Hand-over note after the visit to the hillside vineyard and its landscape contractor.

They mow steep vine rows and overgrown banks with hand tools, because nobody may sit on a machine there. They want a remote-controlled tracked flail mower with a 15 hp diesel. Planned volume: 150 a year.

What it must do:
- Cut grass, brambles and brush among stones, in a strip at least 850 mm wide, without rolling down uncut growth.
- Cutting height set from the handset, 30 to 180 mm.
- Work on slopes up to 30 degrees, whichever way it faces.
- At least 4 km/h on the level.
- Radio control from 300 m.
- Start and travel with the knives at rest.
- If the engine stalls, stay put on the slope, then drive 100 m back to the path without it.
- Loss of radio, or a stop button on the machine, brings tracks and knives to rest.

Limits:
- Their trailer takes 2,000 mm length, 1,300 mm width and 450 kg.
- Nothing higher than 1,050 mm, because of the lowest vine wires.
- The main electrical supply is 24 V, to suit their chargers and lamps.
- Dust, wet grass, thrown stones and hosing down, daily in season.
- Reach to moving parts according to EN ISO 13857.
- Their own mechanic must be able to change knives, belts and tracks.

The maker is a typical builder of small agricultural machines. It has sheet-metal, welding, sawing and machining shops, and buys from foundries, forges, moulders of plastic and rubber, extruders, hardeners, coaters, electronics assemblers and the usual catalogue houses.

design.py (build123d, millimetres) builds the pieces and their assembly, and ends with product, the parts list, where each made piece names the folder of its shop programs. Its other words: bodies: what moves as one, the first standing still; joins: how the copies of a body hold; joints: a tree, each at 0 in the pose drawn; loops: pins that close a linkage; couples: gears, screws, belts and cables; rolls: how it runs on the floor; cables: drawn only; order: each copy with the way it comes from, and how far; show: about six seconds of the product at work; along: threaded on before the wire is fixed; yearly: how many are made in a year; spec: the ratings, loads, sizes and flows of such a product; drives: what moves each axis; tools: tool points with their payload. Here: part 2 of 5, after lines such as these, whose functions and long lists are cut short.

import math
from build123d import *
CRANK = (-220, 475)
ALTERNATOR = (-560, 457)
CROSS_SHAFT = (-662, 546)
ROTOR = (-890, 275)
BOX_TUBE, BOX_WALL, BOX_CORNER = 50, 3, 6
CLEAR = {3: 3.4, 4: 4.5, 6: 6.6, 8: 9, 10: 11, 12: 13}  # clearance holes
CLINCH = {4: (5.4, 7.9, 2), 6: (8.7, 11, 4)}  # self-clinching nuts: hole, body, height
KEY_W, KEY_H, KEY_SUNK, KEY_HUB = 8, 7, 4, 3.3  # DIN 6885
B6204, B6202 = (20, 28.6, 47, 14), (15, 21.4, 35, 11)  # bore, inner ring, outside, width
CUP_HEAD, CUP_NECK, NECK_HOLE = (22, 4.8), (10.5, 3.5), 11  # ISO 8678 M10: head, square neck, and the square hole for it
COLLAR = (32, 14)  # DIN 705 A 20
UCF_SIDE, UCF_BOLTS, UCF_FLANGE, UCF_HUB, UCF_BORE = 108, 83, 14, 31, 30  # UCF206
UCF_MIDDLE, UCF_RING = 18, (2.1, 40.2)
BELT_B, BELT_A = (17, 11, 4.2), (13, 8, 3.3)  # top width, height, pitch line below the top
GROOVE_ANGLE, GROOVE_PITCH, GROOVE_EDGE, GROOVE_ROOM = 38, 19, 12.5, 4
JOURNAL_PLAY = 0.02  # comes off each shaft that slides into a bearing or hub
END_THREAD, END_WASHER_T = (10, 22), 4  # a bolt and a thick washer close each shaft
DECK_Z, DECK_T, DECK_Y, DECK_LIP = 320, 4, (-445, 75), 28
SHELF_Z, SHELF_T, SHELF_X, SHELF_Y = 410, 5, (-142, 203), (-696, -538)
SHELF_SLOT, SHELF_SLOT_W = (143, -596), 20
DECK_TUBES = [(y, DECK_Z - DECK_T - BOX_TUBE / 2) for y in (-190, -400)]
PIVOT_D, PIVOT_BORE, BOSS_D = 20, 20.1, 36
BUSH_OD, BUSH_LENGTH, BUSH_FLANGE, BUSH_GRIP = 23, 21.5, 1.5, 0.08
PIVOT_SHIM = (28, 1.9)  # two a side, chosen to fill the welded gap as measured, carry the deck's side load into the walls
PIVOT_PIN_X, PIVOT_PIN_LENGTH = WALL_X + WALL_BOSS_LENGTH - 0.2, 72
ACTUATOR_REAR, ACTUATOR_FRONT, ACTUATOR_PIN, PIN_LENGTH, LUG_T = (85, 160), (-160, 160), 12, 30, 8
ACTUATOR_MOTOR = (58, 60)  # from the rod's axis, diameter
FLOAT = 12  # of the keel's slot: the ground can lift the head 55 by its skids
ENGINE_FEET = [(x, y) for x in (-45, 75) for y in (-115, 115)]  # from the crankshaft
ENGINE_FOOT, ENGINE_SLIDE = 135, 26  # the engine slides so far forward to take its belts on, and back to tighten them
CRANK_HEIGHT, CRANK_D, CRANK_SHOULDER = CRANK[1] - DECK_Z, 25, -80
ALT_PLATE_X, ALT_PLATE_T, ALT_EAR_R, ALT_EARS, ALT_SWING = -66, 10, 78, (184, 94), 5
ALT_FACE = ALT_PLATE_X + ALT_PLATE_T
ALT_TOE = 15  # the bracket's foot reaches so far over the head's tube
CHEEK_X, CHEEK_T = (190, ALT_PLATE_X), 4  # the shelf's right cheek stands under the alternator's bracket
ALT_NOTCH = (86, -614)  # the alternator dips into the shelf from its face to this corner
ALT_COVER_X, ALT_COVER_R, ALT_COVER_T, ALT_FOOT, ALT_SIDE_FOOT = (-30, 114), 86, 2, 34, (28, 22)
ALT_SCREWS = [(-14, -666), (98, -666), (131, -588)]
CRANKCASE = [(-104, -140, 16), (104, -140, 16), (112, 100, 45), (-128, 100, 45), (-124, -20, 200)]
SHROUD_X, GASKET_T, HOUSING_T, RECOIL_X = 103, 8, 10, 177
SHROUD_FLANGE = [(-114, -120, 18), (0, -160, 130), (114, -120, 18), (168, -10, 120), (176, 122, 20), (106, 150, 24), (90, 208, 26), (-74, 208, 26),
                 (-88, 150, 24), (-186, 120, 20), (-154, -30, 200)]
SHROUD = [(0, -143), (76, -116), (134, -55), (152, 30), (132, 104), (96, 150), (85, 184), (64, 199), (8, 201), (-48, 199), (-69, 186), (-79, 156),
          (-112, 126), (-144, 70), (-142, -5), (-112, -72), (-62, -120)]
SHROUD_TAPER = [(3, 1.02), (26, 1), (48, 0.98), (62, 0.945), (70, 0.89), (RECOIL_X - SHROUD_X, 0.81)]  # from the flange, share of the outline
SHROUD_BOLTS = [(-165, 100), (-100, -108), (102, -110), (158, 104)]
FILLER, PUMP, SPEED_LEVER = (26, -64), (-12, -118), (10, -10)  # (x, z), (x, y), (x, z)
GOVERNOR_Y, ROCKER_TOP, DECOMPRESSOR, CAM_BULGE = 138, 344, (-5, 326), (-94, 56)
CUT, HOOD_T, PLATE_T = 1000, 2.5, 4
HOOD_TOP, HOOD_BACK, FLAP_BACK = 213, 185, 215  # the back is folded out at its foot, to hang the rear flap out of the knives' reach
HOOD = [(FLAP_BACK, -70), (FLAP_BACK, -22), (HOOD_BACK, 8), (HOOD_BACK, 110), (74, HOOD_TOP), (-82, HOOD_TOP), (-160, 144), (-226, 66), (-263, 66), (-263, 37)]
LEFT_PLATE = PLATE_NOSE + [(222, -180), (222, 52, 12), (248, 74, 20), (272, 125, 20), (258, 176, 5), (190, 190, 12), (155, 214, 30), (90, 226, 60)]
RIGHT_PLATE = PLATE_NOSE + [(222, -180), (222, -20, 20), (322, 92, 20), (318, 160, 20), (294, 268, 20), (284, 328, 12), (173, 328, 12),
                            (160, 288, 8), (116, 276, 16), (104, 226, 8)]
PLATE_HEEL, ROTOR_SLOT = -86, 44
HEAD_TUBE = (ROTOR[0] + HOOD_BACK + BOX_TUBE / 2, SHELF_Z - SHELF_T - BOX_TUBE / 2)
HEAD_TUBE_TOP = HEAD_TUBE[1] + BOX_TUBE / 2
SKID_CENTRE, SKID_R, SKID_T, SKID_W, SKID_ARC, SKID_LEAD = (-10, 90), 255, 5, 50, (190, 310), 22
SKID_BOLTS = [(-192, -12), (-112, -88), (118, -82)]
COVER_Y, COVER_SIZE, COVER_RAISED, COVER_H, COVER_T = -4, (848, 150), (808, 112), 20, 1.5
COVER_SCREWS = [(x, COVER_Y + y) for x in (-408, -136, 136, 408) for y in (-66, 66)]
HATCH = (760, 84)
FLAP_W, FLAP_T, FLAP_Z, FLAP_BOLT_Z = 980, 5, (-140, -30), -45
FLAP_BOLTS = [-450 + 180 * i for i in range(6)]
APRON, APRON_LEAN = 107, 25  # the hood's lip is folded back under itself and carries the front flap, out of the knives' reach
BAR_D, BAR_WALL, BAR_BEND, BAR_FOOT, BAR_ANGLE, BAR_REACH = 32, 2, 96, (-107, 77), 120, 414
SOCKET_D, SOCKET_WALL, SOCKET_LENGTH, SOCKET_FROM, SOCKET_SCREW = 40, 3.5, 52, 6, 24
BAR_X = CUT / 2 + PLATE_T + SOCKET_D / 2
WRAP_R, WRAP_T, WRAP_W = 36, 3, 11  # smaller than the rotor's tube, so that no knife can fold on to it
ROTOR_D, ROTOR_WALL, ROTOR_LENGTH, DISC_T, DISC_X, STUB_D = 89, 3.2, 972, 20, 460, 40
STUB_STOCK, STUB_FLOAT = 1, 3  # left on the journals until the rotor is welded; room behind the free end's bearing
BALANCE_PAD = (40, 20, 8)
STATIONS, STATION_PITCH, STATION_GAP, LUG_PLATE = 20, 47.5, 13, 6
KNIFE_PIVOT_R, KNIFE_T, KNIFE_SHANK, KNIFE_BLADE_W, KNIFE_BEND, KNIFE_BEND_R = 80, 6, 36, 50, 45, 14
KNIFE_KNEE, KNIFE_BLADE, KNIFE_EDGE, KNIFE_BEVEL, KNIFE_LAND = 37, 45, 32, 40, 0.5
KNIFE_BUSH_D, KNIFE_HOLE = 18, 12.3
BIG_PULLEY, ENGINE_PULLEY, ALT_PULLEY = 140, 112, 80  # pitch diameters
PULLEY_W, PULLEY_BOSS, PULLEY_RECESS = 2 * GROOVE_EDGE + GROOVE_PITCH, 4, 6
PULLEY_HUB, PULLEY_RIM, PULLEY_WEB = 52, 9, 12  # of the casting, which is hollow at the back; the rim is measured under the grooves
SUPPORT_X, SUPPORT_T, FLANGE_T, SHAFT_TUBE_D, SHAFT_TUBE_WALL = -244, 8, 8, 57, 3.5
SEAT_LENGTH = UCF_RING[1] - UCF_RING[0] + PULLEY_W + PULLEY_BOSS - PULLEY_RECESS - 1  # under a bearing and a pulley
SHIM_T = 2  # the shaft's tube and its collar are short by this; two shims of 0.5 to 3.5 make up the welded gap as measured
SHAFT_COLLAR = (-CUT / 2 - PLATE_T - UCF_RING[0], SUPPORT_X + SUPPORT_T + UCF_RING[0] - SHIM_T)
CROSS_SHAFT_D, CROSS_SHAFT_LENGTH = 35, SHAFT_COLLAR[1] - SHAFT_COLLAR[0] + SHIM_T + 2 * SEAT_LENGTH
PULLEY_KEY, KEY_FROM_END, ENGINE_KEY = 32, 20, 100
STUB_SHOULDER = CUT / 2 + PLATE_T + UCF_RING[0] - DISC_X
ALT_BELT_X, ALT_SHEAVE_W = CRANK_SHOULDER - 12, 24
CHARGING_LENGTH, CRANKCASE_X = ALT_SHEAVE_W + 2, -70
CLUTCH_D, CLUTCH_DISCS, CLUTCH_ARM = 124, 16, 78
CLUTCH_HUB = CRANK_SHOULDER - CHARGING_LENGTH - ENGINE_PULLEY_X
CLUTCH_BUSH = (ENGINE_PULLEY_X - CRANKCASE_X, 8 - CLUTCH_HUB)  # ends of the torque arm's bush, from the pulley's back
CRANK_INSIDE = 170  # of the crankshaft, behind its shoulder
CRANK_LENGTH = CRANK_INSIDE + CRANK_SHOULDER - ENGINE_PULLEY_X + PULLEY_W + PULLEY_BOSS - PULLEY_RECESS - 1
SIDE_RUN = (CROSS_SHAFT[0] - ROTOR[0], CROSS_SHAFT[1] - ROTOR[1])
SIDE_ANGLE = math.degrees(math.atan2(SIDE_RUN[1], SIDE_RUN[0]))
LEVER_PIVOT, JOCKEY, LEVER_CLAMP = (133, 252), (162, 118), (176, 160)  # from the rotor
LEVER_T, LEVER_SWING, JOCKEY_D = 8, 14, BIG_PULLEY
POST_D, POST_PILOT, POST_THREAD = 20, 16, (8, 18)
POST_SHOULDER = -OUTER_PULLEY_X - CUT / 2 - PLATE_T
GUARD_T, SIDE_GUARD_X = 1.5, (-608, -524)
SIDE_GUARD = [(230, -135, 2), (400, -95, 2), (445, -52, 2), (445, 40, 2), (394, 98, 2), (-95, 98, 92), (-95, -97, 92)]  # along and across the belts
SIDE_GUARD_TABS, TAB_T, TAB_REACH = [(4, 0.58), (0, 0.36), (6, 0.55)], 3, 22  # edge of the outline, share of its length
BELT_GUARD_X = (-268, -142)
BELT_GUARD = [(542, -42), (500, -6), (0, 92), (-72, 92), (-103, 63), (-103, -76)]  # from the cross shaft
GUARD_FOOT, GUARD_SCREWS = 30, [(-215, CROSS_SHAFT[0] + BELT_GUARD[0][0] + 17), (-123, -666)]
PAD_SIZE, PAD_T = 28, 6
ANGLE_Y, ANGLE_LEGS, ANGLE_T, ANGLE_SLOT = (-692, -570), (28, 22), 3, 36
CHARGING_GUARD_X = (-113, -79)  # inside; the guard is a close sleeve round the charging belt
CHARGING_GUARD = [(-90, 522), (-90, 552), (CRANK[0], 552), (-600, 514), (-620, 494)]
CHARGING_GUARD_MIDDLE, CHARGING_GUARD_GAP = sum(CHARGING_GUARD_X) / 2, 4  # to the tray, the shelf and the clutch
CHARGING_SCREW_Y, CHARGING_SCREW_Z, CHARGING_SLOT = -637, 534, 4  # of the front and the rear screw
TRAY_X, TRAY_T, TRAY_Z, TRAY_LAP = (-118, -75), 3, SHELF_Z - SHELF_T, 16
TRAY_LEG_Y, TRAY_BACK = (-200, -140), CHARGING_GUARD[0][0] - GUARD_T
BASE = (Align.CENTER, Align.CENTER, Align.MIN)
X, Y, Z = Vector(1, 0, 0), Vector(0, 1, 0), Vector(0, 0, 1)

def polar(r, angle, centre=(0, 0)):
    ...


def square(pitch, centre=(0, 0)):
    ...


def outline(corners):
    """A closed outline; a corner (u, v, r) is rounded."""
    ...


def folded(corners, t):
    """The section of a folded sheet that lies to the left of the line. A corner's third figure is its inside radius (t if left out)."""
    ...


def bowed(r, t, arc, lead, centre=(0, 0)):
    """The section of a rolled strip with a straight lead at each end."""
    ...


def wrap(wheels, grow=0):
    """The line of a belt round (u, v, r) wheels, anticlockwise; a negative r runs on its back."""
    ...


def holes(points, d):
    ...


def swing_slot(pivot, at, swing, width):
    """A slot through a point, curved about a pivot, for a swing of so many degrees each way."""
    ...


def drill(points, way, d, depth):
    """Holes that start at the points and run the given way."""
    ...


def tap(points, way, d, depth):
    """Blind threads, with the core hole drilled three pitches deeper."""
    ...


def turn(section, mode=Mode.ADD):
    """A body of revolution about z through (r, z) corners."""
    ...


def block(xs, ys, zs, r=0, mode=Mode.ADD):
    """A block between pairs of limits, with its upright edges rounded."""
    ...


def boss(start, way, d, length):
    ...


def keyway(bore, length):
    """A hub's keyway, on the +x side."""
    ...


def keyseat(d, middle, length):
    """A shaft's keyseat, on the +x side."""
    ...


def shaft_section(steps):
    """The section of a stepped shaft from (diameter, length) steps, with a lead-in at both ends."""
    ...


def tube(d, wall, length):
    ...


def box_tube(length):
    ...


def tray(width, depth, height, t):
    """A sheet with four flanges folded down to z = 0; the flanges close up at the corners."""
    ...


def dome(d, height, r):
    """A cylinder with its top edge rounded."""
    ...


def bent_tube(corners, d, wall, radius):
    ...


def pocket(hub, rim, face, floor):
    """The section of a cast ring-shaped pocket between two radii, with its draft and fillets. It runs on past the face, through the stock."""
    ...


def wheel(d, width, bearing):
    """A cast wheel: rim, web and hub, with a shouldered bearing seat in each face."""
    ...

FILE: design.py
def shelf_threads():
    return [*ALT_SCREWS, GUARD_SCREWS[1], (CHARGING_GUARD_MIDDLE, CHARGING_SCREW_Y)]


def make_shelf():
    """The alternator's base plate. It laps on to the head's tube."""
    (x, y), half = SHELF_SLOT, SHELF_SLOT_W / 2
    with BuildPart() as shelf:
        block(SHELF_X, SHELF_Y, (-SHELF_T, 0), 3)
        block((ALT_FACE, ALT_NOTCH[0]), (ALT_NOTCH[1], SHELF_Y[1] + 10), (-SHELF_T, 0), 6, Mode.SUBTRACT)
        block((x, SHELF_X[1] + 10), (y - half, y + half), (-SHELF_T, 0), 3, Mode.SUBTRACT)
        drill([(*p, 0) for p in shelf_threads()], -Z, 6, SHELF_T)
    return shelf.part


def make_shelf_cheek():
    """Carries the shelf, from the head's tube down to the deck's front tube."""
    front, rear = HEAD_TUBE[0] + BOX_TUBE / 2, DECK_TUBES[1][0] - BOX_TUBE / 2
    with BuildPart() as cheek:
        with BuildSketch(Plane.YZ):
            add(outline([(front, HEAD_TUBE_TOP), (SHELF_Y[1] - 2, HEAD_TUBE_TOP, 6), (DECK_Y[0] - 4, DECK_Z - DECK_T), (rear, DECK_Z - DECK_T),
                         (rear, 250, 10), (-560, 250, 40), (front, 345, 20)]))
        extrude(amount=CHEEK_T, dir=X)
    return cheek.part


def make_pivot_pin():
    """Its outer end is z = 0."""
    with BuildPart() as pin:
        turn(shaft_section([(PIVOT_D, PIVOT_PIN_LENGTH)]))
        tap([(0, 0, 0)], Z, *END_THREAD)
    return pin.part


def make_pivot_bush():
    """Drawn free; pressed in, its bore closes to 0.12 over the pin."""
    bore, r, end = PIVOT_D / 2 + 0.06 + BUSH_GRIP / 2, (BUSH_OD + BUSH_GRIP) / 2, BUSH_FLANGE - BUSH_LENGTH
    with BuildPart() as bush:
        turn([(bore, BUSH_FLANGE - 0.8), (bore + 0.8, BUSH_FLANGE), (15, BUSH_FLANGE), (15, 0), (r, 0), (r, end + 1.2),
              (r - 0.4, end), (bore + 0.5, end), (bore, end + 1.2)])
    return bush.part


def make_pivot_collar():
    with BuildPart() as collar:
        bore, r, width = PIVOT_D / 2 + 0.02, COLLAR[0] / 2, COLLAR[1]
        turn([(bore + 0.5, 0), (r, 0), (r, width), (bore + 0.5, width), (bore, width - 0.5), (bore, 0.5)])
        drill([(r, 0, width / 2)], -X, 6, r)
    return collar.part


def make_pivot_shim():
    d, t = PIVOT_SHIM
    return tube(d, (d - PIVOT_D - 0.1) / 2, t)


def make_actuator_housing():
    """The rear pin lies along y through the origin; the rod points along z."""
    offset, motor = ACTUATOR_MOTOR
    with BuildPart() as housing:
        with BuildSketch(Plane.XY.offset(22)):
            with Locations((-offset / 2, 0)):
                SlotCenterToCenter(offset, motor + 6)
        extrude(amount=45)
        block((-14, 14), (-PIN_LENGTH / 2, PIN_LENGTH / 2), (0, 22))
        boss((0, -PIN_LENGTH / 2, 0), Y, 28, PIN_LENGTH)
        boss((0, 0, 67), Z, 48, 101)
        boss((0, 0, 166), Z, 51, 14)
        boss((-offset, 0, 67), Z, motor, 105)
        block((-20, 20), (-LUG_T / 2 - 0.15, LUG_T / 2 + 0.15), (-20, 20), mode=Mode.SUBTRACT)
        drill([(0, -PIN_LENGTH / 2, 0)], Y, ACTUATOR_PIN + 0.1, PIN_LENGTH)
        drill([(0, 0, 67)], Z, 32.2, 130)
    return housing.part


def make_actuator_rod():
    pin, fork = ACTUATOR_REAR[0] - ACTUATOR_FRONT[0], FLOAT + 22
    with BuildPart() as rod:
        boss((0, 0, 92), Z, 32, pin - fork - 98)
        block((-14, 14), (-PIN_LENGTH / 2, PIN_LENGTH / 2), (pin - fork - 6, pin))
        boss((0, -PIN_LENGTH / 2, pin), Y, 28, PIN_LENGTH)
        block((-20, 20), (-LUG_T / 2 - 0.15, LUG_T / 2 + 0.15), (pin - fork, pin + 20), mode=Mode.SUBTRACT)
        drill([(0, -PIN_LENGTH / 2, pin)], Y, ACTUATOR_PIN + 0.1, PIN_LENGTH)
    return rod.part


def make_actuator_pin():
    """Shoulder screw; its nut seats on the shoulder."""
    r = ACTUATOR_PIN / 2 - 0.02
    with BuildPart() as pin:
        turn([(0, -PIN_LENGTH - 16), (4.4, -PIN_LENGTH - 16), (5, -PIN_LENGTH - 15.4), (5, -PIN_LENGTH), (r, -PIN_LENGTH), (r, 0), (9, 0), (9, 8), (8, 9), (0, 9)])
        with BuildSketch(Plane.XY.offset(9)):
            RegularPolygon(3, 6, major_radius=False)
        extrude(amount=-5, mode=Mode.SUBTRACT)
    return pin.part


def alt_ears():
    return [polar(ALT_EAR_R, angle) for angle in ALT_EARS]


def make_alternator_bracket():
    """Its origin is the alternator's axis, which slides in from the rear. That swings about the upper ear, 7 each way along its belt; it is set after the engine."""
    low, high = alt_ears()
    foot, toe = SHELF_Z - ALTERNATOR[1], HEAD_TUBE[0] + BOX_TUBE / 2 - ALT_TOE - ALTERNATOR[0]
    with BuildPart() as bracket:
        with BuildSketch(Plane.YZ):
            add(outline([(toe, foot), (18, foot), (56, 44, 30), (22, 93, 26), (-16, 93, 18), (-98, 6, 16)]))
            SlotCenterPoint((40, 0), (0, 0), 50, mode=Mode.SUBTRACT)
            holes([high], CLEAR[8])
            add(swing_slot(high, low, ALT_SWING, CLEAR[8]), mode=Mode.SUBTRACT)
        extrude(amount=ALT_PLATE_T)
    return bracket.part


def make_alternator_body():
    """Its mounting face is x = 0."""
    with BuildPart() as body:
        with BuildSketch(Plane.YZ):
            Circle(40)
            for angle in ALT_EARS:
                SlotCenterPoint(polar(ALT_EAR_R - 25, angle), polar(ALT_EAR_R, angle), 24)
            holes(alt_ears(), CLEAR[8])
        extrude(amount=12)
        boss((3, 0, 0), X, 120, 41)
        boss((44, 0, 0), X, 128, 36)
        boss((80, 0, 0), X, 120, 44)
        boss((124, 0, 0), X, 100, 14)
        drill([(126, *polar(54, 30 * i)) for i in range(12)], -X, 7, 20)
        drill([(0, 0, 0)], X, 17.1, 118)
        drill([(24, 0, 0)], X, 92, 72)
    return body.part


def make_alternator_rotor():
    """Claw rotor, shaft and pulley; z points from the mounting face to the pulley."""
    middle, r = ALT_FACE - ALT_BELT_X, ALT_PULLEY / 2 + BELT_A[2]
    with BuildPart() as rotor:
        turn([(0, -117), (8.5, -117), (8.5, -95.8), (45, -95.8), (45, -24.2), (8.5, -24.2), (8.5, middle - 10), (r, middle - 10),
              *vee(r, middle, BELT_A), (r, middle + 10), (12, middle + 10), (12, middle + 18), (0, middle + 18)])
    return rotor.part


def make_alternator_cover():
    """An arch round the alternator's axis, with a foot at the front."""
    r, t, foot, lead = ALT_COVER_R, ALT_COVER_T, SHELF_Z - ALTERNATOR[1] + ALT_COVER_T, 20
    with BuildPart() as cover:
        with BuildSketch(Plane.YZ.offset(ALT_COVER_X[0])):
            add(bowed(r - t, t, (0, 180), lead))
            add(folded([(-r, -lead), (-r, foot), (-r - ALT_FOOT, foot)], t))
        extrude(amount=ALT_COVER_X[1] - ALT_COVER_X[0], dir=X)
        fillet(cover.edges().filter_by(Axis.Z).group_by(Axis.Y)[0], 5)
        drill([(x, y - ALTERNATOR[0], foot) for x, y in ALT_SCREWS[:2]], -Z, CLEAR[6], t)
    return cover.part


def make_alternator_end():
    """The louvred end of the arch, with a foot of its own to the side. x = 0 is its inner face."""
    r, t, foot, (reach, rear), (x, y) = ALT_COVER_R, ALT_COVER_T, SHELF_Z - ALTERNATOR[1], ALT_SIDE_FOOT, ALT_SCREWS[2]
    with BuildPart() as end:
        with BuildSketch(Plane.XZ):
            add(folded([(0, r + 1), (0, foot), (reach, foot)], t))
        extrude(amount=r + 1, both=True)
        with BuildSketch(Plane.YZ):
            Circle(r)
            add(outline([(-r, 0), (r, 0), (r, foot + 10, 16), (rear, foot + 10), (rear, foot), (-r, foot)]))
            add(outline([(rear, foot - r), (r, foot - r), (r, foot + 10), (rear, foot + 10)]), mode=Mode.SUBTRACT)
            for z, length in zip(range(-24, 33, 14), (46, 72, 84, 76, 52)):
                with Locations((0, z)):
                    SlotOverall(length, 6, mode=Mode.SUBTRACT)
        extrude(amount=reach, dir=X, mode=Mode.INTERSECT)
        drill([(x - ALT_COVER_X[1], y - ALTERNATOR[0], foot)], Z, CLEAR[6], t)
    return end.part


# ================================================================ engine; its origin is on the crankshaft
def make_engine_crankcase():
    housing = SHROUD_X - GASKET_T - HOUSING_T
    with BuildPart() as case:
        with BuildSketch(Plane.YZ.offset(CRANKCASE_X)):
            add(outline(CRANKCASE))
        extrude(amount=housing - CRANKCASE_X, dir=X)
        with BuildSketch(Plane.YZ.offset(CRANKCASE_X + 10)):  # the joint of the gear cover, with its bolt lugs
            add(offset(outline(CRANKCASE), 5, mode=Mode.PRIVATE))
        extrude(amount=12, dir=X)
        for y, z in ((-112, -118), (-120, -74), (-60, 102), (112, -100), (116, 0)):
            boss((CRANKCASE_X, y, z), X, 20, 34)
        with Locations(facing((-14, *CAM_BULGE), -X)):  # the cam gear's bulge
            add(dome(96, 62, 14))
        with BuildSketch(Plane.YZ.offset(housing)):  # flywheel housing
            add(outline(SHROUD_FLANGE))
        extrude(amount=HOUSING_T, dir=X)
        block((-62, 92), (-ENGINE_FOOT + 24, ENGINE_FOOT - 24), (-CRANK_HEIGHT, 16 - CRANK_HEIGHT), 8)
        for x, y in ENGINE_FEET:
            block((x - 18, x + 18), sorted((y * 0.7, math.copysign(ENGINE_FOOT, y))), (-CRANK_HEIGHT, 30 - CRANK_HEIGHT), 10)
        boss((CRANKCASE_X, 0, 0), -X, 84, 8)
        for x in (12, 62):  # ribs
            with BuildSketch(Plane.YZ.offset(x)):
                add(outline([(-100, -136), (-118, -136, 4), (-135, -24, 100), (-137, 72, 20), (-100, 106, 6), (-80, 96)]))
            extrude(amount=6, dir=X)
        for y, z in ((-119, -108), (-136, 30), (-132, 66)):
            block((-40, housing), (y, -90), (z - 3, z + 3))
        block((-66, -8), (-153, -120), (22, 34), 5)  # the governor's spindle and its seat
        block((-72, 20), (-GOVERNOR_Y, -100), (-44, 8), 6)
        boss((SPEED_LEVER[0] + 24, -110, SPEED_LEVER[1]), -Y, 26, 30)  # fuel limiter
        boss((SPEED_LEVER[0] + 24, -140, SPEED_LEVER[1]), -Y, 14, 10)
        boss((FILLER[0], -100, FILLER[1]), -Y, 38, 36)  # oil filler and drain
        boss((22, -100, -126), -Y, 18, 22)
        with BuildSketch(Plane.XY.offset(70)):  # injection pump
            with Locations(PUMP):
                SlotOverall(72, 36)
        extrude(amount=34)
        for side in (-1, 1):
            boss((PUMP[0] + side * 24, PUMP[1], 104), Z, 11, 12)
        boss((*PUMP, 104), Z, 28, 26)
        boss((*PUMP, 130), Z, 16, 22)
        block((-45, 75), (-60, 70), (95, 265), 25)  # finned cylinder and head
        with BuildSketch(*[Plane.XY.offset(z) for z in range(118, 258, 13)]):
            with Locations((12, 4)):
                RectangleRounded(144, 160, 20)
        extrude(amount=4)
        block((-60, 92), (-76, 84), (262, 300), 24)
        block((-64, 44), (-68, 56), (300, 308), 22)  # rocker cover, with its breather, bolts and the injector beside it
        with BuildPart(mode=Mode.ADD):
            block((-58, 38), (-62, 50), (308, ROCKER_TOP), 20)
            fillet(edges().group_by(Axis.Z)[-1], 10)
        boss((-10, -5, ROCKER_TOP), Z, 40, 7)
        boss((-10, -5, ROCKER_TOP + 7), Z, 10, 16)
        for y in (-42, 30):
            boss((-10, y, ROCKER_TOP), Z, 13, 6)
        boss((-58, *DECOMPRESSOR), -X, 20, 14)
        boss((66, -20, 296), (0.3, 0, 1), 22, 40)
        block((-30, 60), (-88, -50), (205, 290))  # tank bracket
        block((44, 92), (70, 146), (204, 280), 8)  # inlet and exhaust ports
        block((-50, 0), (70, 150), (226, 280), 8)
        drill([(-78, 0, 0)], X, 35.1, 170)
        drill([(-46, 0, 0)], X, 150, 116)
        drill([(x, y, -CRANK_HEIGHT) for x, y in ENGINE_FEET], Z, 10, 22)
        drill([(CRANKCASE_X, CLUTCH_ARM, 0)], X, 10, 20)
    return case.part

def make_governor_plate():
    """Sits beside the speed lever, and hides the governor's arm and spring."""
    with BuildPart() as plate:
        with BuildSketch(Plane.XZ.offset(GOVERNOR_Y)):
            add(outline([(-70, -62, 8), (-14, -62, 8), (2, -30, 8), (2, 4, 6), (-70, 4, 6)]))
        extrude(amount=3, dir=-Y)
        with BuildSketch(Plane.XZ.offset(GOVERNOR_Y + 3)):
            add(Face(wrap([(-52, -6, 8), (-56, -44, 6)])))
            add(Face(wrap([(-26, -14, 13), (-20, -46, 8)])))
        extrude(amount=7, dir=-Y)
    return plate.part


def make_speed_lever():
    x, z = SPEED_LEVER
    with BuildPart() as lever:
        block((x - 5, x + 7), (-GOVERNOR_Y - 12, -GOVERNOR_Y), (z - 28, z + 20), 2)
        boss((x + 1, -GOVERNOR_Y - 12, z + 10), -Y, 10, 5)
    return lever.part


def make_decompressor():
    """Lifts the exhaust valve for a start by hand."""
    y, z = DECOMPRESSOR
    with BuildPart() as lever:
        with BuildSketch(Plane.YZ.offset(-72)):
            add(Face(wrap([(y, z, 9), (y - 22, z + 34, 6)])))
            with Locations((y - 24, z + 38)):
                Circle(11)
        extrude(amount=6, dir=-X)
    return lever.part


def make_crankshaft():
    """z points from the flywheel's end to the output end."""
    length = CRANK_LENGTH - CRANK_INSIDE
    with BuildPart() as shaft:
        turn(shaft_section([(35, 20.2), (136, 115.6), (35, 34.2), (CRANK_D - JOURNAL_PLAY, length)]))
        keyseat(CRANK_D, CRANK_INSIDE + 55, ENGINE_KEY)
        drill([(0, 0, CRANK_LENGTH)], -Z, 10, 24)
    return shaft.part


def make_shroud_gasket():
    with BuildPart() as gasket:
        with BuildSketch(Plane.YZ.offset(SHROUD_X)):
            add(outline(SHROUD_FLANGE))
            holes([(0, 0)], 240)
        extrude(amount=GASKET_T, dir=-X)
    return gasket.part


def make_fan_shroud():
    """A pressed volute round the flywheel, which rises to a duct beside the cylinder."""
    with BuildPart() as shroud:
        for rise, share in SHROUD_TAPER:
            with BuildSketch(Plane.YZ.offset(SHROUD_X + rise)):
                with BuildLine():
                    Spline(*[(y * share, z * share) for y, z in SHROUD], periodic=True)
                make_face()
        loft()
        with BuildSketch(Plane.YZ.offset(SHROUD_X)):
            add(outline(SHROUD_FLANGE))
        extrude(amount=SHROUD_TAPER[0][0] + 1, dir=X)
        for at in SHROUD_BOLTS:
            boss((SHROUD_X, *at), X, 16, 6)
            boss((SHROUD_X, *at), X, 10, 11)
        for z in (122, 136, 150):  # beads in the duct's face
            with Locations(facing((RECOIL_X - 2, -42, z), Y)):
                add(dome(10, 100, 4))
    return shroud.part


def make_recoil_grille():
    """The starter's louvred drum, with the rope's guide and its handle at the front."""
    with BuildPart() as grille:
        turn([(0, 0), (110, 0), (110, 4), (105, 4), (100, 38), (0, 38)])
        with Locations((0, 0, 21)):
            with PolarLocations(104, 36, start_angle=5):
                Box(16, 10, 26, mode=Mode.SUBTRACT)
        boss((-72, 58, 26), -X, 22, 34)
        with BuildSketch(Plane.XY.offset(23)):
            add(outline([(-104, 49), (-104, 67), (-114, 71, 4), (-114, 94, 5), (-128, 94, 5), (-128, 22, 5), (-114, 22, 5), (-114, 45, 4)]))
        extrude(amount=20, dir=Z)
    return grille.part


def make_recoil_cap():
    with BuildPart() as cap:
        turn([(0, 0), (100, 0), (97, 12, 10), (66, 17), (63, 15), (0, 15)])
    return cap.part


def make_fuel_tank():
    with BuildPart() as tank:
        block((-124, 127), (-198, -88), (168, 338))
        fillet(tank.edges(), 20)
        with BuildSketch(Plane.XZ.offset(104)):  # the welded seam
            with Locations((1.5, 253)):
                RectangleRounded(265, 182, 26)
        extrude(amount=4)
        with BuildSketch(Plane.XZ.offset(198)):  # a pressed panel
            add(outline([(-78, 222, 6), (5, 208, 40), (88, 222, 6), (88, 268, 6), (5, 282, 40), (-78, 268, 6)]))
        extrude(amount=-2, mode=Mode.SUBTRACT)
        boss((5, -146, 338), Z, 52, 8)
    return tank.part


def make_fuel_cap():
    with BuildPart() as cap:
        Cylinder(39, 24, align=BASE)
        fillet(cap.edges().group_by(Axis.Z)[-1], 5)
        with PolarLocations(46, 8):
            Cylinder(11, 24, align=BASE, mode=Mode.SUBTRACT)
        boss((0, 0, 24), Z, 46, 3)
    return cap.part


def make_air_cleaner():
    """Oil-bath cleaner; its origin is the middle of the bowl's floor."""
    with BuildPart() as cleaner:
        turn([(0, 0), (50, 0, 6), (53, 62), (60, 62), (60, 72), (57, 72), (57, 158, 4), (0, 158)])
        boss((0, 0, 136), -X, 40, 142)
        for side in (-1, 1):  # the bowl's clips
            with Locations(Rot(0, 0, 90 - side * 90 - 20)):
                with Locations((57, 0, 52)):
                    Box(10, 14, 46)
    return cleaner.part


def make_pre_cleaner():
    with BuildPart() as cap:
        turn([(0, 0), (54, 0), (54, 36, 8), (40, 44), (40, 50), (60, 50), (60, 60, 5), (0, 66)])
        with PolarLocations(54, 24):
            Box(12, 5, 32, align=BASE, mode=Mode.SUBTRACT)
    return cap.part


def make_muffler():
    with BuildPart() as muffler:
        with BuildSketch(Plane.YZ.offset(-112)):
            add(outline([(150, 185, 22), (245, 185, 22), (245, 312, 22), (150, 312, 22)]))
        extrude(amount=250)
        with BuildSketch(Plane.XY.offset(312)):  # heat shield
            with Locations((13, 197)):
                with GridLocations(15, 1, 15, 1):
                    SlotOverall(40, 7, rotation=90)
        extrude(amount=-3, mode=Mode.SUBTRACT)
        boss((-86, 245, 268), Y, 32, 36)  # the exhaust blows rearward, high over the box
        drill([(-86, 281, 268)], -Y, 28, 36)
    return muffler.part


def make_starter():
    with BuildPart() as starter:
        boss((SHROUD_X - GASKET_T - HOUSING_T, 153, 30), -X, 76, 130)
        boss((SHROUD_X - GASKET_T - HOUSING_T, 146, 84), -X, 42, 80)
    return starter.part


def make_charge_regulator():
    """Rectifies the flywheel coil's current for the starter battery; it lies against the cylinder's fins."""
    with BuildPart() as regulator:
        with BuildSketch(Plane.YZ.offset(-60)):
            with Locations((-20, 190)):
                RectangleRounded(72, 84, 5)
        extrude(amount=-16)
        boss((-76, -20, 186), -X, 16, 6)
    return regulator.part


def make_oil_plug():
    with BuildPart() as plug:
        Cylinder(16, 10, align=BASE)
        block((-15, 15), (-3, 3), (10, 24), 2)
    return plug.part


# ================================================================ head; origins lie on the rotor's axis
def apron_edge():
    return polar(APRON, APRON_LEAN - 90, HOOD[-1])


def flap_seats():
    """The hood's outer faces at the rear and at the front, with z pointing out. Each flap is bolted as far from the hood's edge as the other."""
    rear = Plane((0, FLAP_BACK, 0), x_dir=-X, z_dir=Y)
    front = Plane((0, *apron_edge()), x_dir=X, z_dir=(0, *polar(1, APRON_LEAN + 180)))
    return [rear.location, front.location * Pos(0, -HOOD[0][1])]


def make_hood():
    with BuildPart() as hood:
        with BuildSketch(Plane.YZ):
            add(folded([*HOOD, apron_edge()], HOOD_T))
        extrude(amount=CUT / 2, both=True)
        with BuildSketch(Plane.XY.offset(HOOD_TOP)):
            with Locations((0, COVER_Y)):
                RectangleRounded(*HATCH, 20)
            with Locations(*COVER_SCREWS):
                Circle(CLINCH[6][0] / 2)
        extrude(amount=-HOOD_T, mode=Mode.SUBTRACT)
        for seat in flap_seats():
            drill([(seat * Pos(x, FLAP_BOLT_Z)).position for x in FLAP_BOLTS], -Plane(seat).z_dir, CLEAR[6], HOOD_T)
    return hood.part


def side_plate_sketch(corners):
    """What both side plates have: the nose follows the hood's apron, the bottom follows the skid, and the rotor goes up the slot."""
    nose = [(y - PLATE_T, z - HOOD_T) for y, z in (HOOD[-1], apron_edge())]
    with BuildSketch() as keep:
        with Locations(SKID_CENTRE):
            Circle(SKID_R - 6)
        add(outline([*nose, (-180, PLATE_HEEL), (340, PLATE_HEEL), (340, 340), (nose[0][0], 340)]))
    with BuildSketch() as sketch:
        add(outline(corners))
        add(keep.sketch, mode=Mode.INTERSECT)
        SlotCenterPoint((0, -100), (0, 0), ROTOR_SLOT, mode=Mode.SUBTRACT)
        with Locations(*square(UCF_BOLTS), *SKID_BOLTS):  # these hold the bolts by their necks
            RectangleRounded(NECK_HOLE, NECK_HOLE, 0.8, mode=Mode.SUBTRACT)
    return sketch.sketch


def make_left_plate():
    with BuildPart() as plate:
        with BuildSketch(Plane.YZ):
            add(side_plate_sketch(LEFT_PLATE))
            holes([(195, 158)], 13)  # lashing hole
        extrude(amount=PLATE_T)
    return plate.part


def make_right_plate():
    with BuildPart() as plate:
        with BuildSketch(Plane.YZ):
            add(side_plate_sketch(RIGHT_PLATE))
            holes([SIDE_RUN], 46)
            holes(square(UCF_BOLTS, SIDE_RUN) + [LEVER_PIVOT, LEVER_CLAMP], CLEAR[10])
            holes([(p.Y - ROTOR[0], p.Z - ROTOR[1]) for p in guard_tab_bolts()], 6)
        extrude(amount=PLATE_T)
    return plate.part


def head_tube_holes():
    """Room for the tips of the screws in the shelf."""
    return [(x, y - HEAD_TUBE[0], BOX_TUBE / 2) for x, y in shelf_threads() if y < HEAD_TUBE[0] + BOX_TUBE / 2]


def make_head_tube():
    with BuildPart() as part:
        add(box_tube(CUT))
        drill(head_tube_holes(), -Z, CLEAR[8], BOX_WALL)
    return part.part


def make_wrap_ring():
    """Keeps grass off the bearing; open below for the rotor."""
    with BuildPart() as ring:
        with BuildSketch(Plane.YZ):
            add(bowed(WRAP_R, WRAP_T, (-26, 206), 14))
        extrude(amount=WRAP_W)
    return ring.part


def make_gusset():
    with BuildPart() as gusset:
        with BuildSketch():
            add(outline([(0, 0), (112, 0), (112, 8), (10, 82), (0, 82)]))
        extrude(amount=PLATE_T / 2, both=True)
    return gusset.part


def make_lashing_eye():
    """Its edge at y = 0 is welded to the back of the head's tube."""
    with BuildPart() as eye:
        with BuildSketch(Plane.YZ):
            add(outline([(0, -19), (44, -19, 10), (44, 19, 14), (0, 19)]))
            with Locations((24, 0)):
                SlotOverall(24, 16, mode=Mode.SUBTRACT)
        extrude(amount=PLATE_T / 2, both=True)
    return eye.part


def make_shaft_support():
    """Its origin is the cross shaft's axis."""
    top, rear = HEAD_TUBE_TOP - CROSS_SHAFT[1], HEAD_TUBE[0] + BOX_TUBE / 2 - CROSS_SHAFT[0]
    with BuildPart() as support:
        with BuildSketch(Plane.YZ):
            add(outline([(rear - 44, top), (rear, top), (rear, top - 44), (rear + 30, top - 44, 8), (56, -66, 20), (56, 56, 12), (-56, 56, 12), (-56, -66, 20)]))
            holes([(0, 0)], 46)
            holes(square(UCF_BOLTS), CLEAR[10])
        extrude(amount=SUPPORT_T)
    return support.part


def make_cover_frame():
    with BuildPart() as frame:
        with BuildSketch():
            with Locations((0, COVER_Y)):
                RectangleRounded(*COVER_SIZE, 10)
                RectangleRounded(*HATCH, 20, mode=Mode.SUBTRACT)
            holes(COVER_SCREWS, CLEAR[6])
        extrude(amount=GUARD_T)
    return frame.part


def make_top_cover():
    return tray(*COVER_RAISED, COVER_H, COVER_T)


def make_skid():
    with BuildPart() as skid:
        with BuildSketch(Plane.YZ):
            add(bowed(SKID_R, SKID_T, SKID_ARC, SKID_LEAD, SKID_CENTRE))
        extrude(amount=SKID_W)
        tips = skid.edges().filter_by(GeomType.LINE).filter_by(lambda e: abs(e.length - SKID_T) < 0.01)
        fillet(tips, 12)
    return skid.part


def make_skid_rib():
    with BuildPart() as rib:
        with BuildSketch(Plane.YZ):
            with Locations(SKID_CENTRE):
                Circle(SKID_R)
                Circle(SKID_R - 26, mode=Mode.SUBTRACT)
            Polygon(SKID_CENTRE, *[polar(2 * SKID_R, a, SKID_CENTRE) for a in (SKID_ARC[0] + 2, 250, SKID_ARC[1] + 3)], align=None, mode=Mode.INTERSECT)
            for bolt in SKID_BOLTS:  # an ear for each bolt
                angle = math.degrees(math.atan2(bolt[1] - SKID_CENTRE[1], bolt[0] - SKID_CENTRE[0]))
                Polygon(polar(17, angle - 90, bolt), polar(SKID_R - 14, angle - 6, SKID_CENTRE), polar(SKID_R - 14, angle + 6, SKID_CENTRE),
                        polar(17, angle + 90, bolt), align=None)
                with Locations(bolt):
                    Circle(17)
            add(outline([(-44, -150), (44, -150), (30, -UCF_SIDE / 2 - 2, 4), (-30, -UCF_SIDE / 2 - 2, 4)]))  # closes the rotor's slot
            holes(SKID_BOLTS, CLEAR[10])
        extrude(amount=SKID_T)
    return rib.part


def bar_corners():
    return [(-BAR_X, 0, 0), (-BAR_X, 0, BAR_REACH), (BAR_X, 0, BAR_REACH), (BAR_X, 0, 0)]


def make_push_bar():
    return bent_tube(bar_corners(), BAR_D, BAR_WALL, BAR_BEND)


def make_bar_socket():
    with BuildPart() as socket:
        add(tube(SOCKET_D, SOCKET_WALL, SOCKET_LENGTH))
        drill([(0, SOCKET_D / 2, SOCKET_SCREW)], -Y, CLEAR[8], SOCKET_D / 2)
    return socket.part


def make_bar_plug():
    grip = BAR_D / 2 - BAR_WALL + 0.35
    with BuildPart() as plug:
        turn([(0, -4), (13, -4), (BAR_D / 2, -1), (BAR_D / 2, 0), (grip, 0), (grip, 12), (grip - 1.5, 14), (10, 14), (10, 0), (0, 0)])
    return plug.part


def flap_sheet(zs, t):
    with BuildPart() as sheet:
        block((-FLAP_W / 2, FLAP_W / 2), zs, (0, t), 4)
        drill([(x, FLAP_BOLT_Z, 0) for x in FLAP_BOLTS], Z, CLEAR[6], t)
    return sheet.part


def make_flap():
    return flap_sheet(FLAP_Z, FLAP_T)


def make_flap_strip():
    return flap_sheet((FLAP_BOLT_Z - 15, FLAP_BOLT_Z + 15), HOOD_T)


# ================================================================ rotor
def make_rotor_tube():
    # The welded rotor goes to a balancing shop, whose lathe takes its length: it is straightened, its journals are turned true
    # with the tube, and it is balanced.
    return tube(ROTOR_D, ROTOR_WALL, ROTOR_LENGTH)


def make_rotor_disc():
    with BuildPart() as disc:
        with BuildSketch():
            Circle(ROTOR_D / 2 - ROTOR_WALL - 0.15)
            Circle(STUB_D / 2 + 0.15, mode=Mode.SUBTRACT)
        extrude(amount=DISC_T)
    return disc.part


def stub(shoulder, journal, stock=0):
    """With stock: as it is welded in."""
    with BuildPart() as part:
        turn(shaft_section([(STUB_D, shoulder + stock), (UCF_BORE - JOURNAL_PLAY + 2 * stock, journal - stock)]))
    return part.part


def make_free_stub(stock=0):
    """Its bearing is locked by its grub screws wherever it comes to lie, so that neither bearing is preloaded."""
    return stub(STUB_SHOULDER - STUB_FLOAT, UCF_RING[1] + STUB_FLOAT, stock)


def make_drive_stub():
    length = STUB_SHOULDER + SEAT_LENGTH
    with BuildPart() as part:
        add(stub(STUB_SHOULDER, SEAT_LENGTH))
        tap([(0, 0, length)], -Z, *END_THREAD)
        keyseat(UCF_BORE, length - KEY_FROM_END, PULLEY_KEY)
    return part.part


def make_balance_pad():
    """Three are welded round each end of the rotor, and ground down on the balancing machine, with the knives on, to G6.3."""
    # Drawn whole, as each rotor's correction differs
    with BuildPart() as pad:
        with BuildSketch():
            RectangleRounded(*BALANCE_PAD[:2], 3)
        extrude(amount=BALANCE_PAD[2])
    return pad.part


def make_knife_lug():
    """Its origin is the knife's pivot; x points away from the rotor."""
    with BuildPart() as lug:
        with BuildSketch():
            add(outline([(-46, -23), (18, -17, 16), (18, 17, 16), (-46, 23)]))
            holes([(-KNIFE_PIVOT_R, 0)], ROTOR_D)
            holes([(0, 0)], KNIFE_HOLE)
        extrude(amount=LUG_PLATE)
    return lug.part


def blade_plane():
    """The face of a knife's blade: its origin is the tip, x points back toward the knee, z into the steel."""
    tip = polar(KNIFE_BLADE, KNIFE_BEND, (KNIFE_KNEE, 0))
    along, into = polar(-1, KNIFE_BEND), polar(1, KNIFE_BEND + 90)
    return Plane((tip[0], 0, tip[1]), x_dir=(along[0], 0, along[1]), z_dir=(into[0], 0, into[1]))


def make_knife():
    """One half of a Y pair, with a serrated and bevelled edge on both sides, so that it can be turned."""
    half, wide, blade = KNIFE_SHANK / 2, KNIFE_BLADE_W / 2, blade_plane()
    run = (KNIFE_T - KNIFE_LAND) / math.tan(math.radians(KNIFE_BEVEL))
    with BuildPart() as knife:
        with BuildSketch(Plane.XZ):
            add(folded([(0, 0), (KNIFE_KNEE, 0, KNIFE_BEND_R), (blade.origin.X, blade.origin.Z)], KNIFE_T))
        extrude(amount=half, both=True)
        Cylinder(half, KNIFE_T, align=BASE)
        with BuildSketch(blade):
            add(outline([(0, -wide), (KNIFE_EDGE - 4, -wide), (KNIFE_EDGE, -half), (KNIFE_EDGE, half), (KNIFE_EDGE - 4, wide), (0, wide)]))
            holes([(x, side * (wide + 1)) for x in (5, 14, 23) for side in (-1, 1)], 7)
        extrude(amount=KNIFE_T)
        for side in (-1, 1):
            with BuildSketch(blade * Plane.YZ):
                Polygon((side * wide, KNIFE_LAND), (side * wide, KNIFE_T), (side * (wide - run), KNIFE_T), align=None)
            extrude(amount=KNIFE_EDGE, mode=Mode.SUBTRACT)
        drill([(0, 0, 0)], Z, KNIFE_BUSH_D + 0.5, KNIFE_T)
    return knife.part


def make_knife_bush():
    r = KNIFE_BUSH_D / 2
    with BuildPart() as bush:
        turn([(KNIFE_HOLE / 2, 0), (r, 0), (r, STATION_GAP - 0.5), (r - 0.5, STATION_GAP), (KNIFE_HOLE / 2, STATION_GAP)])
    return bush.part


# ================================================================ belt drives
def vee(r, middle, belt):
    """The corners of a groove for a V-belt whose top lies flush with the rim."""
    depth = belt[1] + GROOVE_ROOM
    top, floor = belt[0] / 2, belt[0] / 2 - depth * math.tan(math.radians(GROOVE_ANGLE / 2))
    return [(r, middle - top), (r - depth, middle - floor), (r - depth, middle + floor), (r, middle + top)]


def twin_pulley(pitch_d, bore):
    """For two B belts. Its back is z = 0; the end washer lies in the recess of its face."""
    r, face = pitch_d / 2 + BELT_B[2], PULLEY_W + PULLEY_BOSS
    with BuildPart() as pulley:
        turn([(bore / 2, 0), (r, 0), *vee(r, GROOVE_EDGE, BELT_B), *vee(r, GROOVE_EDGE + GROOVE_PITCH, BELT_B), (r, PULLEY_W - 1), (r - 1, PULLEY_W),
              (r - 19, PULLEY_W), (r - 19, face - 1), (r - 20, face), (23, face), (22, face - 1), (22, face - PULLEY_RECESS), (bore / 2, face - PULLEY_RECESS)])
        keyway(bore, face)
    return pulley.part


def pulley_pocket():
    under = BIG_PULLEY / 2 + BELT_B[2] - BELT_B[1] - GROOVE_ROOM
    return pocket(PULLEY_HUB / 2, under - PULLEY_RIM + 2, 0, PULLEY_W + PULLEY_BOSS - PULLEY_WEB)


def make_shaft_pulley():
    with BuildPart() as pulley:
        add(twin_pulley(BIG_PULLEY, UCF_BORE))
        turn(pulley_pocket(), Mode.SUBTRACT)
    return pulley.part


def make_clutch_pulley():
    """The turning part of the blade clutch: hub, rotor, armature and pulley. Drawn engaged, as one"""
    with BuildPart() as clutch:
        add(twin_pulley(ENGINE_PULLEY, CRANK_D))
        turn([(CRANK_D / 2, 0), (CRANK_D / 2, -CLUTCH_HUB), (20, -CLUTCH_HUB), (20, -CLUTCH_DISCS), (CLUTCH_D / 2, -CLUTCH_DISCS),
              (CLUTCH_D / 2, -3), (45, -3), (45, 0)])
        block((0, CRANK_D / 2 + KEY_HUB), (-KEY_W / 2, KEY_W / 2), (-CLUTCH_HUB, 0), mode=Mode.SUBTRACT)
    return clutch.part


def make_clutch_coil():
    """It rides on the hub; a rubber bush in its torque arm is bolted to the crankcase."""
    back, (foot, top) = 3 - CLUTCH_HUB, CLUTCH_BUSH
    with BuildPart() as coil:
        turn([(20.05, back), (CLUTCH_D / 2, back), (CLUTCH_D / 2, -CLUTCH_DISCS - 0.3), (20.05, -CLUTCH_DISCS - 0.3)])
        block((CLUTCH_D / 2 - 10, CLUTCH_ARM + 14), (-14, 14), (back, top), 6)
        boss((CLUTCH_ARM, 0, foot), Z, 20, top - foot)
        drill([(CLUTCH_ARM, 0, foot)], Z, CLEAR[10], top - foot)
    return coil.part


def make_charging_pulley():
    """Drives the alternator by an A belt, whether the clutch is in or out."""
    r, length = ENGINE_PULLEY / 2 + BELT_A[2], CHARGING_LENGTH
    with BuildPart() as pulley:
        turn([(CRANK_D / 2, 0), (r, 0), *vee(r, ALT_SHEAVE_W / 2, BELT_A), (r, ALT_SHEAVE_W - 1), (r - 1, ALT_SHEAVE_W), (25, ALT_SHEAVE_W),
              (25, length - 1), (24, length), (CRANK_D / 2, length)])
        keyway(CRANK_D, length)
    return pulley.part


def v_belt(wheels, section):
    line = wrap(wheels)
    top, height, above = section
    low = top / 2 - height * math.tan(math.radians(GROOVE_ANGLE / 2))
    with BuildPart() as belt:
        with BuildSketch(Plane(line @ 0, x_dir=(line % 0).cross(Z), z_dir=line % 0)):
            Polygon((above, -top / 2), (above, top / 2), (above - height, low), (above - height, -low), align=None)
        sweep(path=line)
    return belt.part


def make_main_belt():
    return v_belt([(*CRANK, ENGINE_PULLEY / 2), (*CROSS_SHAFT, BIG_PULLEY / 2)], BELT_B)


def make_side_belt():
    return v_belt([(*SIDE_RUN, BIG_PULLEY / 2), (0, 0, BIG_PULLEY / 2), (*JOCKEY, -JOCKEY_D / 2 - BELT_B[2])], BELT_B)


def make_charging_belt():
    return v_belt([(*CRANK, ENGINE_PULLEY / 2), (*ALTERNATOR, ALT_PULLEY / 2)], BELT_A)


def make_cross_shaft():
    seat = UCF_BORE - JOURNAL_PLAY
    with BuildPart() as shaft:
        turn(shaft_section([(seat, SEAT_LENGTH), (CROSS_SHAFT_D, SHAFT_COLLAR[1] - SHAFT_COLLAR[0]), (seat, SEAT_LENGTH + SHIM_T)]))
        tap([(0, 0, 0)], Z, *END_THREAD)
        tap([(0, 0, CROSS_SHAFT_LENGTH)], -Z, *END_THREAD)
        for middle in (KEY_FROM_END, CROSS_SHAFT_LENGTH - KEY_FROM_END):
            keyseat(UCF_BORE, middle, PULLEY_KEY)
    return shaft.part


def make_shaft_tube():
    return tube(SHAFT_TUBE_D, SHAFT_TUBE_WALL, CUT / 2 + SUPPORT_X - 2 * FLANGE_T - SHIM_T)


def tube_flange(t):
    with BuildPart() as flange:
        with BuildSketch():
            RectangleRounded(UCF_SIDE, UCF_SIDE, 12)
            holes([(0, 0)], 46)
            holes(square(UCF_BOLTS), CLEAR[10])
        extrude(amount=t)
    return flange.part


def make_tube_flange():
    return tube_flange(FLANGE_T)


def make_tube_shim():
    return tube_flange(SHIM_T)


def make_end_washer():
    with BuildPart() as washer:
        with BuildSketch():
            Circle(20)
            holes([(0, 0)], 10.5)
        extrude(amount=END_WASHER_T)
    return washer.part


def make_jockey_lever():
    """Swings about its upper bolt and is clamped in the slot, which takes up 30 of the side belts. With the roller off they have 60 of slack."""
    with BuildPart() as lever:
        with BuildSketch(Plane.YZ):
            add(Face(wrap([(*LEVER_PIVOT, 18), (*JOCKEY, 24)])))
            add(swing_slot(LEVER_PIVOT, LEVER_CLAMP, LEVER_SWING, 30))
            holes([LEVER_PIVOT], CLEAR[10])
            holes([JOCKEY], POST_PILOT + 0.3)
            add(swing_slot(LEVER_PIVOT, LEVER_CLAMP, LEVER_SWING, CLEAR[10]), mode=Mode.SUBTRACT)
        extrude(amount=LEVER_T)
    return lever.part


def make_jockey_post():
    """z = 0 is the side plate's outer face."""
    with BuildPart() as post:
        turn([(0, 1), (POST_PILOT / 2 - 0.5, 1), (POST_PILOT / 2, 1.5), (POST_PILOT / 2, LEVER_T),
              *shaft_section([(POST_PILOT, LEVER_T), (POST_D, POST_SHOULDER - LEVER_T), (B6202[0] - JOURNAL_PLAY, PULLEY_W + 0.2)])[4:]])
        tap([(0, 0, POST_SHOULDER + PULLEY_W + 0.2)], -Z, *POST_THREAD)
    return post.part


def make_jockey_roller():
    """It runs on the belts' backs, and so is as large as their pulleys."""
    return wheel(JOCKEY_D, PULLEY_W, B6202)


def make_bearing_housing():
    with BuildPart() as housing:
        with BuildSketch():
            RectangleRounded(UCF_SIDE, UCF_SIDE, (UCF_SIDE - UCF_BOLTS) / 2)
        extrude(amount=UCF_FLANGE)
        fillet(housing.edges().group_by(Axis.Z)[-1], 1.5)
        turn([(0, UCF_FLANGE), (39.5, UCF_FLANGE), (37.5, UCF_HUB - 5), (33.5, UCF_HUB - 5), (33.5, UCF_HUB - 3), (34, UCF_HUB - 3),
              (34, UCF_HUB), (0, UCF_HUB)])
        boss((0, 36, 20), Y, 7, 10)  # grease nipple
        boss((0, 46, 20), Y, 4.4, 5)
        drill([(0, 0, 0)], Z, 40, UCF_HUB)
        drill([(0, 0, 0)], Z, 56, UCF_MIDDLE - 9.5)
        drill([(0, 0, UCF_HUB)], -Z, 56, UCF_HUB - UCF_MIDDLE - 9.5)
        drill([(0, 0, UCF_MIDDLE - 4.1)], Z, 50, 8.2)  # the raceway
        drill([(*p, 0) for p in square(UCF_BOLTS)], Z, 12, UCF_FLANGE)
    return housing.part


def make_bearing_insert():
    """The inner ring with its ball set, locked to the shaft by two grub screws."""
    bore = UCF_BORE / 2
    with BuildPart() as ring:
        turn([(bore, UCF_RING[0]), (19.9, UCF_RING[0]), (19.9, UCF_MIDDLE - 4), (24.95, UCF_MIDDLE - 4), (24.95, UCF_MIDDLE + 4), (19.9, UCF_MIDDLE + 4),
              (19.9, UCF_RING[1]), (bore, UCF_RING[1])])
        for angle in (60, 180):
            drill([(*polar(20, angle), UCF_RING[1] - 5)], (*polar(-1, angle), 0), 3.4, 3)
    return ring.part


def make_bearing_cap():
    """Its bead snaps into the housing's groove."""
    with BuildPart() as cap:
        turn([(34, 0), (36.5, 0), (35, 31, 5), (0, 31), (0, 28.5), (32.5, 28.5), (34, 6), (34, 2), (33.55, 2), (33.55, 1.4)])
    return cap.part


# ================================================================ guards
def make_side_guard_band():
    """x runs along the belts from the rotor's axis; the seam lies on the rear edge."""
    (a, b), (c, d) = SIDE_GUARD[-1][:2], SIDE_GUARD[0][:2]
    seam = [(a + (c - a) * share, b + (d - b) * share) for share in (0.7, 0.698)]
    with BuildPart() as band:
        with BuildSketch():
            add(folded([seam[0], *SIDE_GUARD, seam[1]], GUARD_T))
        extrude(amount=SIDE_GUARD_X[1] - SIDE_GUARD_X[0])
    return band.part


def flower(centre, r):
    """Six vent slots round a hole."""
    with Locations(centre):
        Circle(6, mode=Mode.SUBTRACT)
        with PolarLocations(r, 6):
            SlotOverall(r * 0.85, 11, mode=Mode.SUBTRACT)


def make_side_guard_face():
    length = math.hypot(*SIDE_RUN)
    with BuildPart() as face:
        with BuildSketch():
            add(outline([(u, v, r + GUARD_T) for u, v, r in SIDE_GUARD]))
            flower((0, 0), 42)
            flower((length, 0), 42)
            for start in (-55, 125):
                SlotArc(CenterArc((length / 2, -55), 52, start, 125), 7, mode=Mode.SUBTRACT)
        extrude(amount=GUARD_T)
    return face.part


def side_guard_place():
    return across(SIDE_GUARD_X[0], ROTOR, turn=SIDE_ANGLE)

def guard_tab_places():
    """On the band's outer face, at the side plate: x points away from the band, z away from the plate."""
    places = []
    for edge, share in SIDE_GUARD_TABS:
        a, b = (Vector(*corner[:2]) for corner in (SIDE_GUARD * 2)[edge:edge + 2])
        root = a + (b - a) * share + Z * (-CUT / 2 - PLATE_T - SIDE_GUARD_X[0])
        places.append(side_guard_place() * Plane(root, x_dir=(b - a).cross(Z), z_dir=-Z).location)
    return places


def guard_tab_bolts():
    return [(place * Pos(TAB_REACH, 0, TAB_T)).position for place in guard_tab_places()]


def make_guard_tab():
    with BuildPart() as tab:
        with BuildSketch(Plane.XZ):
            add(folded([(0, 56), (0, 0), (TAB_REACH + 14, 0)], TAB_T))
        extrude(amount=16, both=True)
        fillet(tab.edges().filter_by(Axis.Z).group_by(Axis.X)[-1], 8)
        drill([(TAB_REACH, 0, 0)], Z, CLEAR[6], TAB_T)
    return tab.part


def make_guard_pad():
    """Welded to the deck under the belt guard's rear foot, to give its screw a full thread."""
    with BuildPart() as pad:
        with BuildSketch():
            RectangleRounded(PAD_SIZE, PAD_SIZE, 4)
            holes([(0, 0)], 6)
        extrude(amount=PAD_T)
    return pad.part


def make_belt_guard_band():
    """Its origin is on the cross shaft's axis; the foot stands on the deck behind the engine pulley."""
    rear, foot = BELT_GUARD[0][0], DECK_Z + PAD_T - CROSS_SHAFT[1] + GUARD_T
    with BuildPart() as band:
        with BuildSketch(Plane.YZ.offset(BELT_GUARD_X[0])):
            add(folded([(rear + GUARD_FOOT, foot), (rear, foot), *BELT_GUARD], GUARD_T))
        extrude(amount=BELT_GUARD_X[1] - BELT_GUARD_X[0])
        drill([(GUARD_SCREWS[0][0], GUARD_SCREWS[0][1] - CROSS_SHAFT[0], foot)], -Z, CLEAR[6], GUARD_T)
    return band.part


def make_belt_guard_face():
    rear, low = BELT_GUARD[0][0], -150
    with BuildPart() as face:
        with BuildSketch(Plane.YZ):
            add(outline([(rear, low, 4), *[(*c, 4) for c in BELT_GUARD], (70, -82, 20), (390, low, 30)]))
            SlotCenterPoint((0, -60), (0, 0), SHAFT_TUBE_D + 7, mode=Mode.SUBTRACT)
            for i in range(6):
                with Locations((100 + 50 * i, 22 - 10 * i)):
                    SlotOverall(48, 11, rotation=-55, mode=Mode.SUBTRACT)
                with Locations((100 + 50 * i, -48 - 9 * i)):
                    SlotOverall(48, 11, rotation=35, mode=Mode.SUBTRACT)
            flower((CRANK[0] - CROSS_SHAFT[0], CRANK[1] - CROSS_SHAFT[1] - 4), 38)
        extrude(amount=GUARD_T)
    return face.part


def make_belt_guard_cheek():
    """Closes the guard round the front of the pulley, and comes down to the slotted angle."""
    foot, y = SHELF_Z + 2 * ANGLE_T - CROSS_SHAFT[1], HEAD_TUBE[0] - CROSS_SHAFT[0]
    with BuildPart() as cheek:
        with BuildSketch(Plane.YZ):
            add(outline([(y + 36, foot), (y + 36, -100, 10), (22, -70), (0, 40), *BELT_GUARD[2:3], *[(*c, 4) for c in BELT_GUARD[3:]], (y - 22, foot + 14, 6), (y - 14, foot)]))
            holes([(0, 0)], BIG_PULLEY + 16)
        extrude(amount=GUARD_T, dir=X)
    return cheek.part


def make_guard_angle():
    """The belt guard's front foot, slotted along the belts. Its origin is the heel, beside the screw."""
    (foot, high), (x, y) = ANGLE_LEGS, GUARD_SCREWS[1]
    with BuildPart() as angle:
        with BuildSketch(Plane.XZ.offset(y - ANGLE_Y[0])):
            add(folded([(0, high), (0, 0), (foot, 0)], ANGLE_T))
        extrude(amount=ANGLE_Y[1] - ANGLE_Y[0], dir=Y)
        with BuildSketch():
            with Locations((x - BELT_GUARD_X[1] - GUARD_T, ANGLE_SLOT / 4)):
                SlotCenterToCenter(ANGLE_SLOT, CLEAR[6], rotation=90)
        extrude(amount=ANGLE_T, mode=Mode.SUBTRACT)
    return angle.part


def make_charging_guard_band():
    """Its foot stands on the shelf, and its rear flange lies against the back of the tray; both are slotted."""
    (outer, inner), front, foot = CHARGING_GUARD_X, CHARGING_GUARD[-1][0], SHELF_Z + GUARD_T
    with BuildPart() as band:
        with BuildSketch(Plane.YZ.offset(outer)):
            add(folded([*CHARGING_GUARD, (front, foot), (front - GUARD_FOOT, foot)], GUARD_T))
        extrude(amount=inner - outer)
        with BuildSketch(Plane.XY.offset(foot)):
            with Locations((CHARGING_GUARD_MIDDLE, CHARGING_SCREW_Y)):
                SlotCenterToCenter(CHARGING_SLOT, CLEAR[6], rotation=90)
        extrude(amount=-GUARD_T, mode=Mode.SUBTRACT)
        with BuildSketch(Plane.XZ.offset(-CHARGING_GUARD[0][0])):
            with Locations((CHARGING_GUARD_MIDDLE, CHARGING_SCREW_Z)):
                SlotCenterToCenter(CHARGING_SLOT, CLEAR[6], rotation=90)
        extrude(amount=GUARD_T, mode=Mode.SUBTRACT)
        block((outer, outer + ANGLE_T), (front - GUARD_FOOT, front + GUARD_T), (SHELF_Z, SHELF_Z + 2 * ANGLE_T), mode=Mode.SUBTRACT)  # clears the slotted angle
    return band.part


def charging_guard_side(rear):
    """The outline of a side of the charging belt's guard. rear: its rear corners, from the tray up to the band."""
    low, step = SHELF_Z + CHARGING_GUARD_GAP, SHELF_Y[1] + CHARGING_GUARD_GAP
    return outline([*[(*c, 2 * GUARD_T) for c in CHARGING_GUARD[-2:]], (CHARGING_GUARD[-1][0], low, 3), (step, low), (step, TRAY_Z + CHARGING_GUARD_GAP), *rear])


def make_charging_guard_face():
    """The outer side. The clutch's coil, which stands still, fills its opening and slides in it with the engine."""
    r, low, arm = CLUTCH_D / 2 + CHARGING_GUARD_GAP, TRAY_Z + CHARGING_GUARD_GAP, CRANK[1] + 20
    (rear, top), front = CHARGING_GUARD[1], CRANK[0] - 7
    with BuildPart() as face:
        with BuildSketch(Plane.YZ):
            add(charging_guard_side([(front - r, low, 3), (front - r, CRANK[1]), (front, arm), (rear, arm, 3), (rear, top, 2 * GUARD_T), CHARGING_GUARD[2]]))
            with Locations(((front + CRANK[0] + ENGINE_SLIDE) / 2, CRANK[1])):
                SlotCenterToCenter(CRANK[0] + ENGINE_SLIDE - front, 2 * r, mode=Mode.SUBTRACT)
        extrude(amount=GUARD_T)
    return face.part


def make_charging_guard_cheek():
    """The inner side. It drops over the alternator's shaft and laps the crankcase, which closes the rest."""
    (y0, z0), (y1, z1) = CHARGING_GUARD[2:4]
    (y, z), cam, low = ALTERNATOR, (CRANK[0] + CAM_BULGE[0], CRANK[1] + CAM_BULGE[1]), TRAY_Z + CHARGING_GUARD_GAP
    with BuildPart() as cheek:
        with BuildSketch(Plane.YZ):
            add(charging_guard_side([(cam[0], low, 3), (cam[0], z0 + (z1 - z0) * (cam[0] - y0) / (y1 - y0))]))
            holes([cam], 80)
            add(outline([(y - 20, z + 16, 10), (y - 20, low), (y + 20, low), (y + 20, z + 16, 10)]), mode=Mode.SUBTRACT)
        extrude(amount=GUARD_T)
    return cheek.part


def make_guard_tray():
    """Closes the charging belt's guard below and behind. It laps under the shelf, and its leg is welded to the deck."""
    front, back, top = SHELF_Y[1] - TRAY_LAP, TRAY_BACK - TRAY_T, CHARGING_GUARD[1][1] - 4 * GUARD_T
    with BuildPart() as tray_:
        with BuildSketch(Plane.YZ.offset(CHARGING_GUARD_X[0] + 1)):
            add(folded([(back, top), (back, TRAY_Z), (front, TRAY_Z)], TRAY_T))
        extrude(amount=CHARGING_GUARD_X[1] - CHARGING_GUARD_X[0] - 2, dir=X)
        block(TRAY_X, (front, back - 3 * TRAY_T), (TRAY_Z - TRAY_T, TRAY_Z), 3)
        with BuildSketch(Plane.XZ.offset(-TRAY_LEG_Y[0])):
            add(folded([(TRAY_X[0], TRAY_Z), (TRAY_X[0] - 3 * TRAY_T, TRAY_Z), (TRAY_X[0] - 3 * TRAY_T, DECK_Z)], TRAY_T))
        extrude(amount=TRAY_LEG_Y[1] - TRAY_LEG_Y[0], dir=Y)
        drill([(CHARGING_GUARD_MIDDLE, back, CHARGING_SCREW_Z)], Y, CLINCH[6][0], TRAY_T)
    return tray_.part
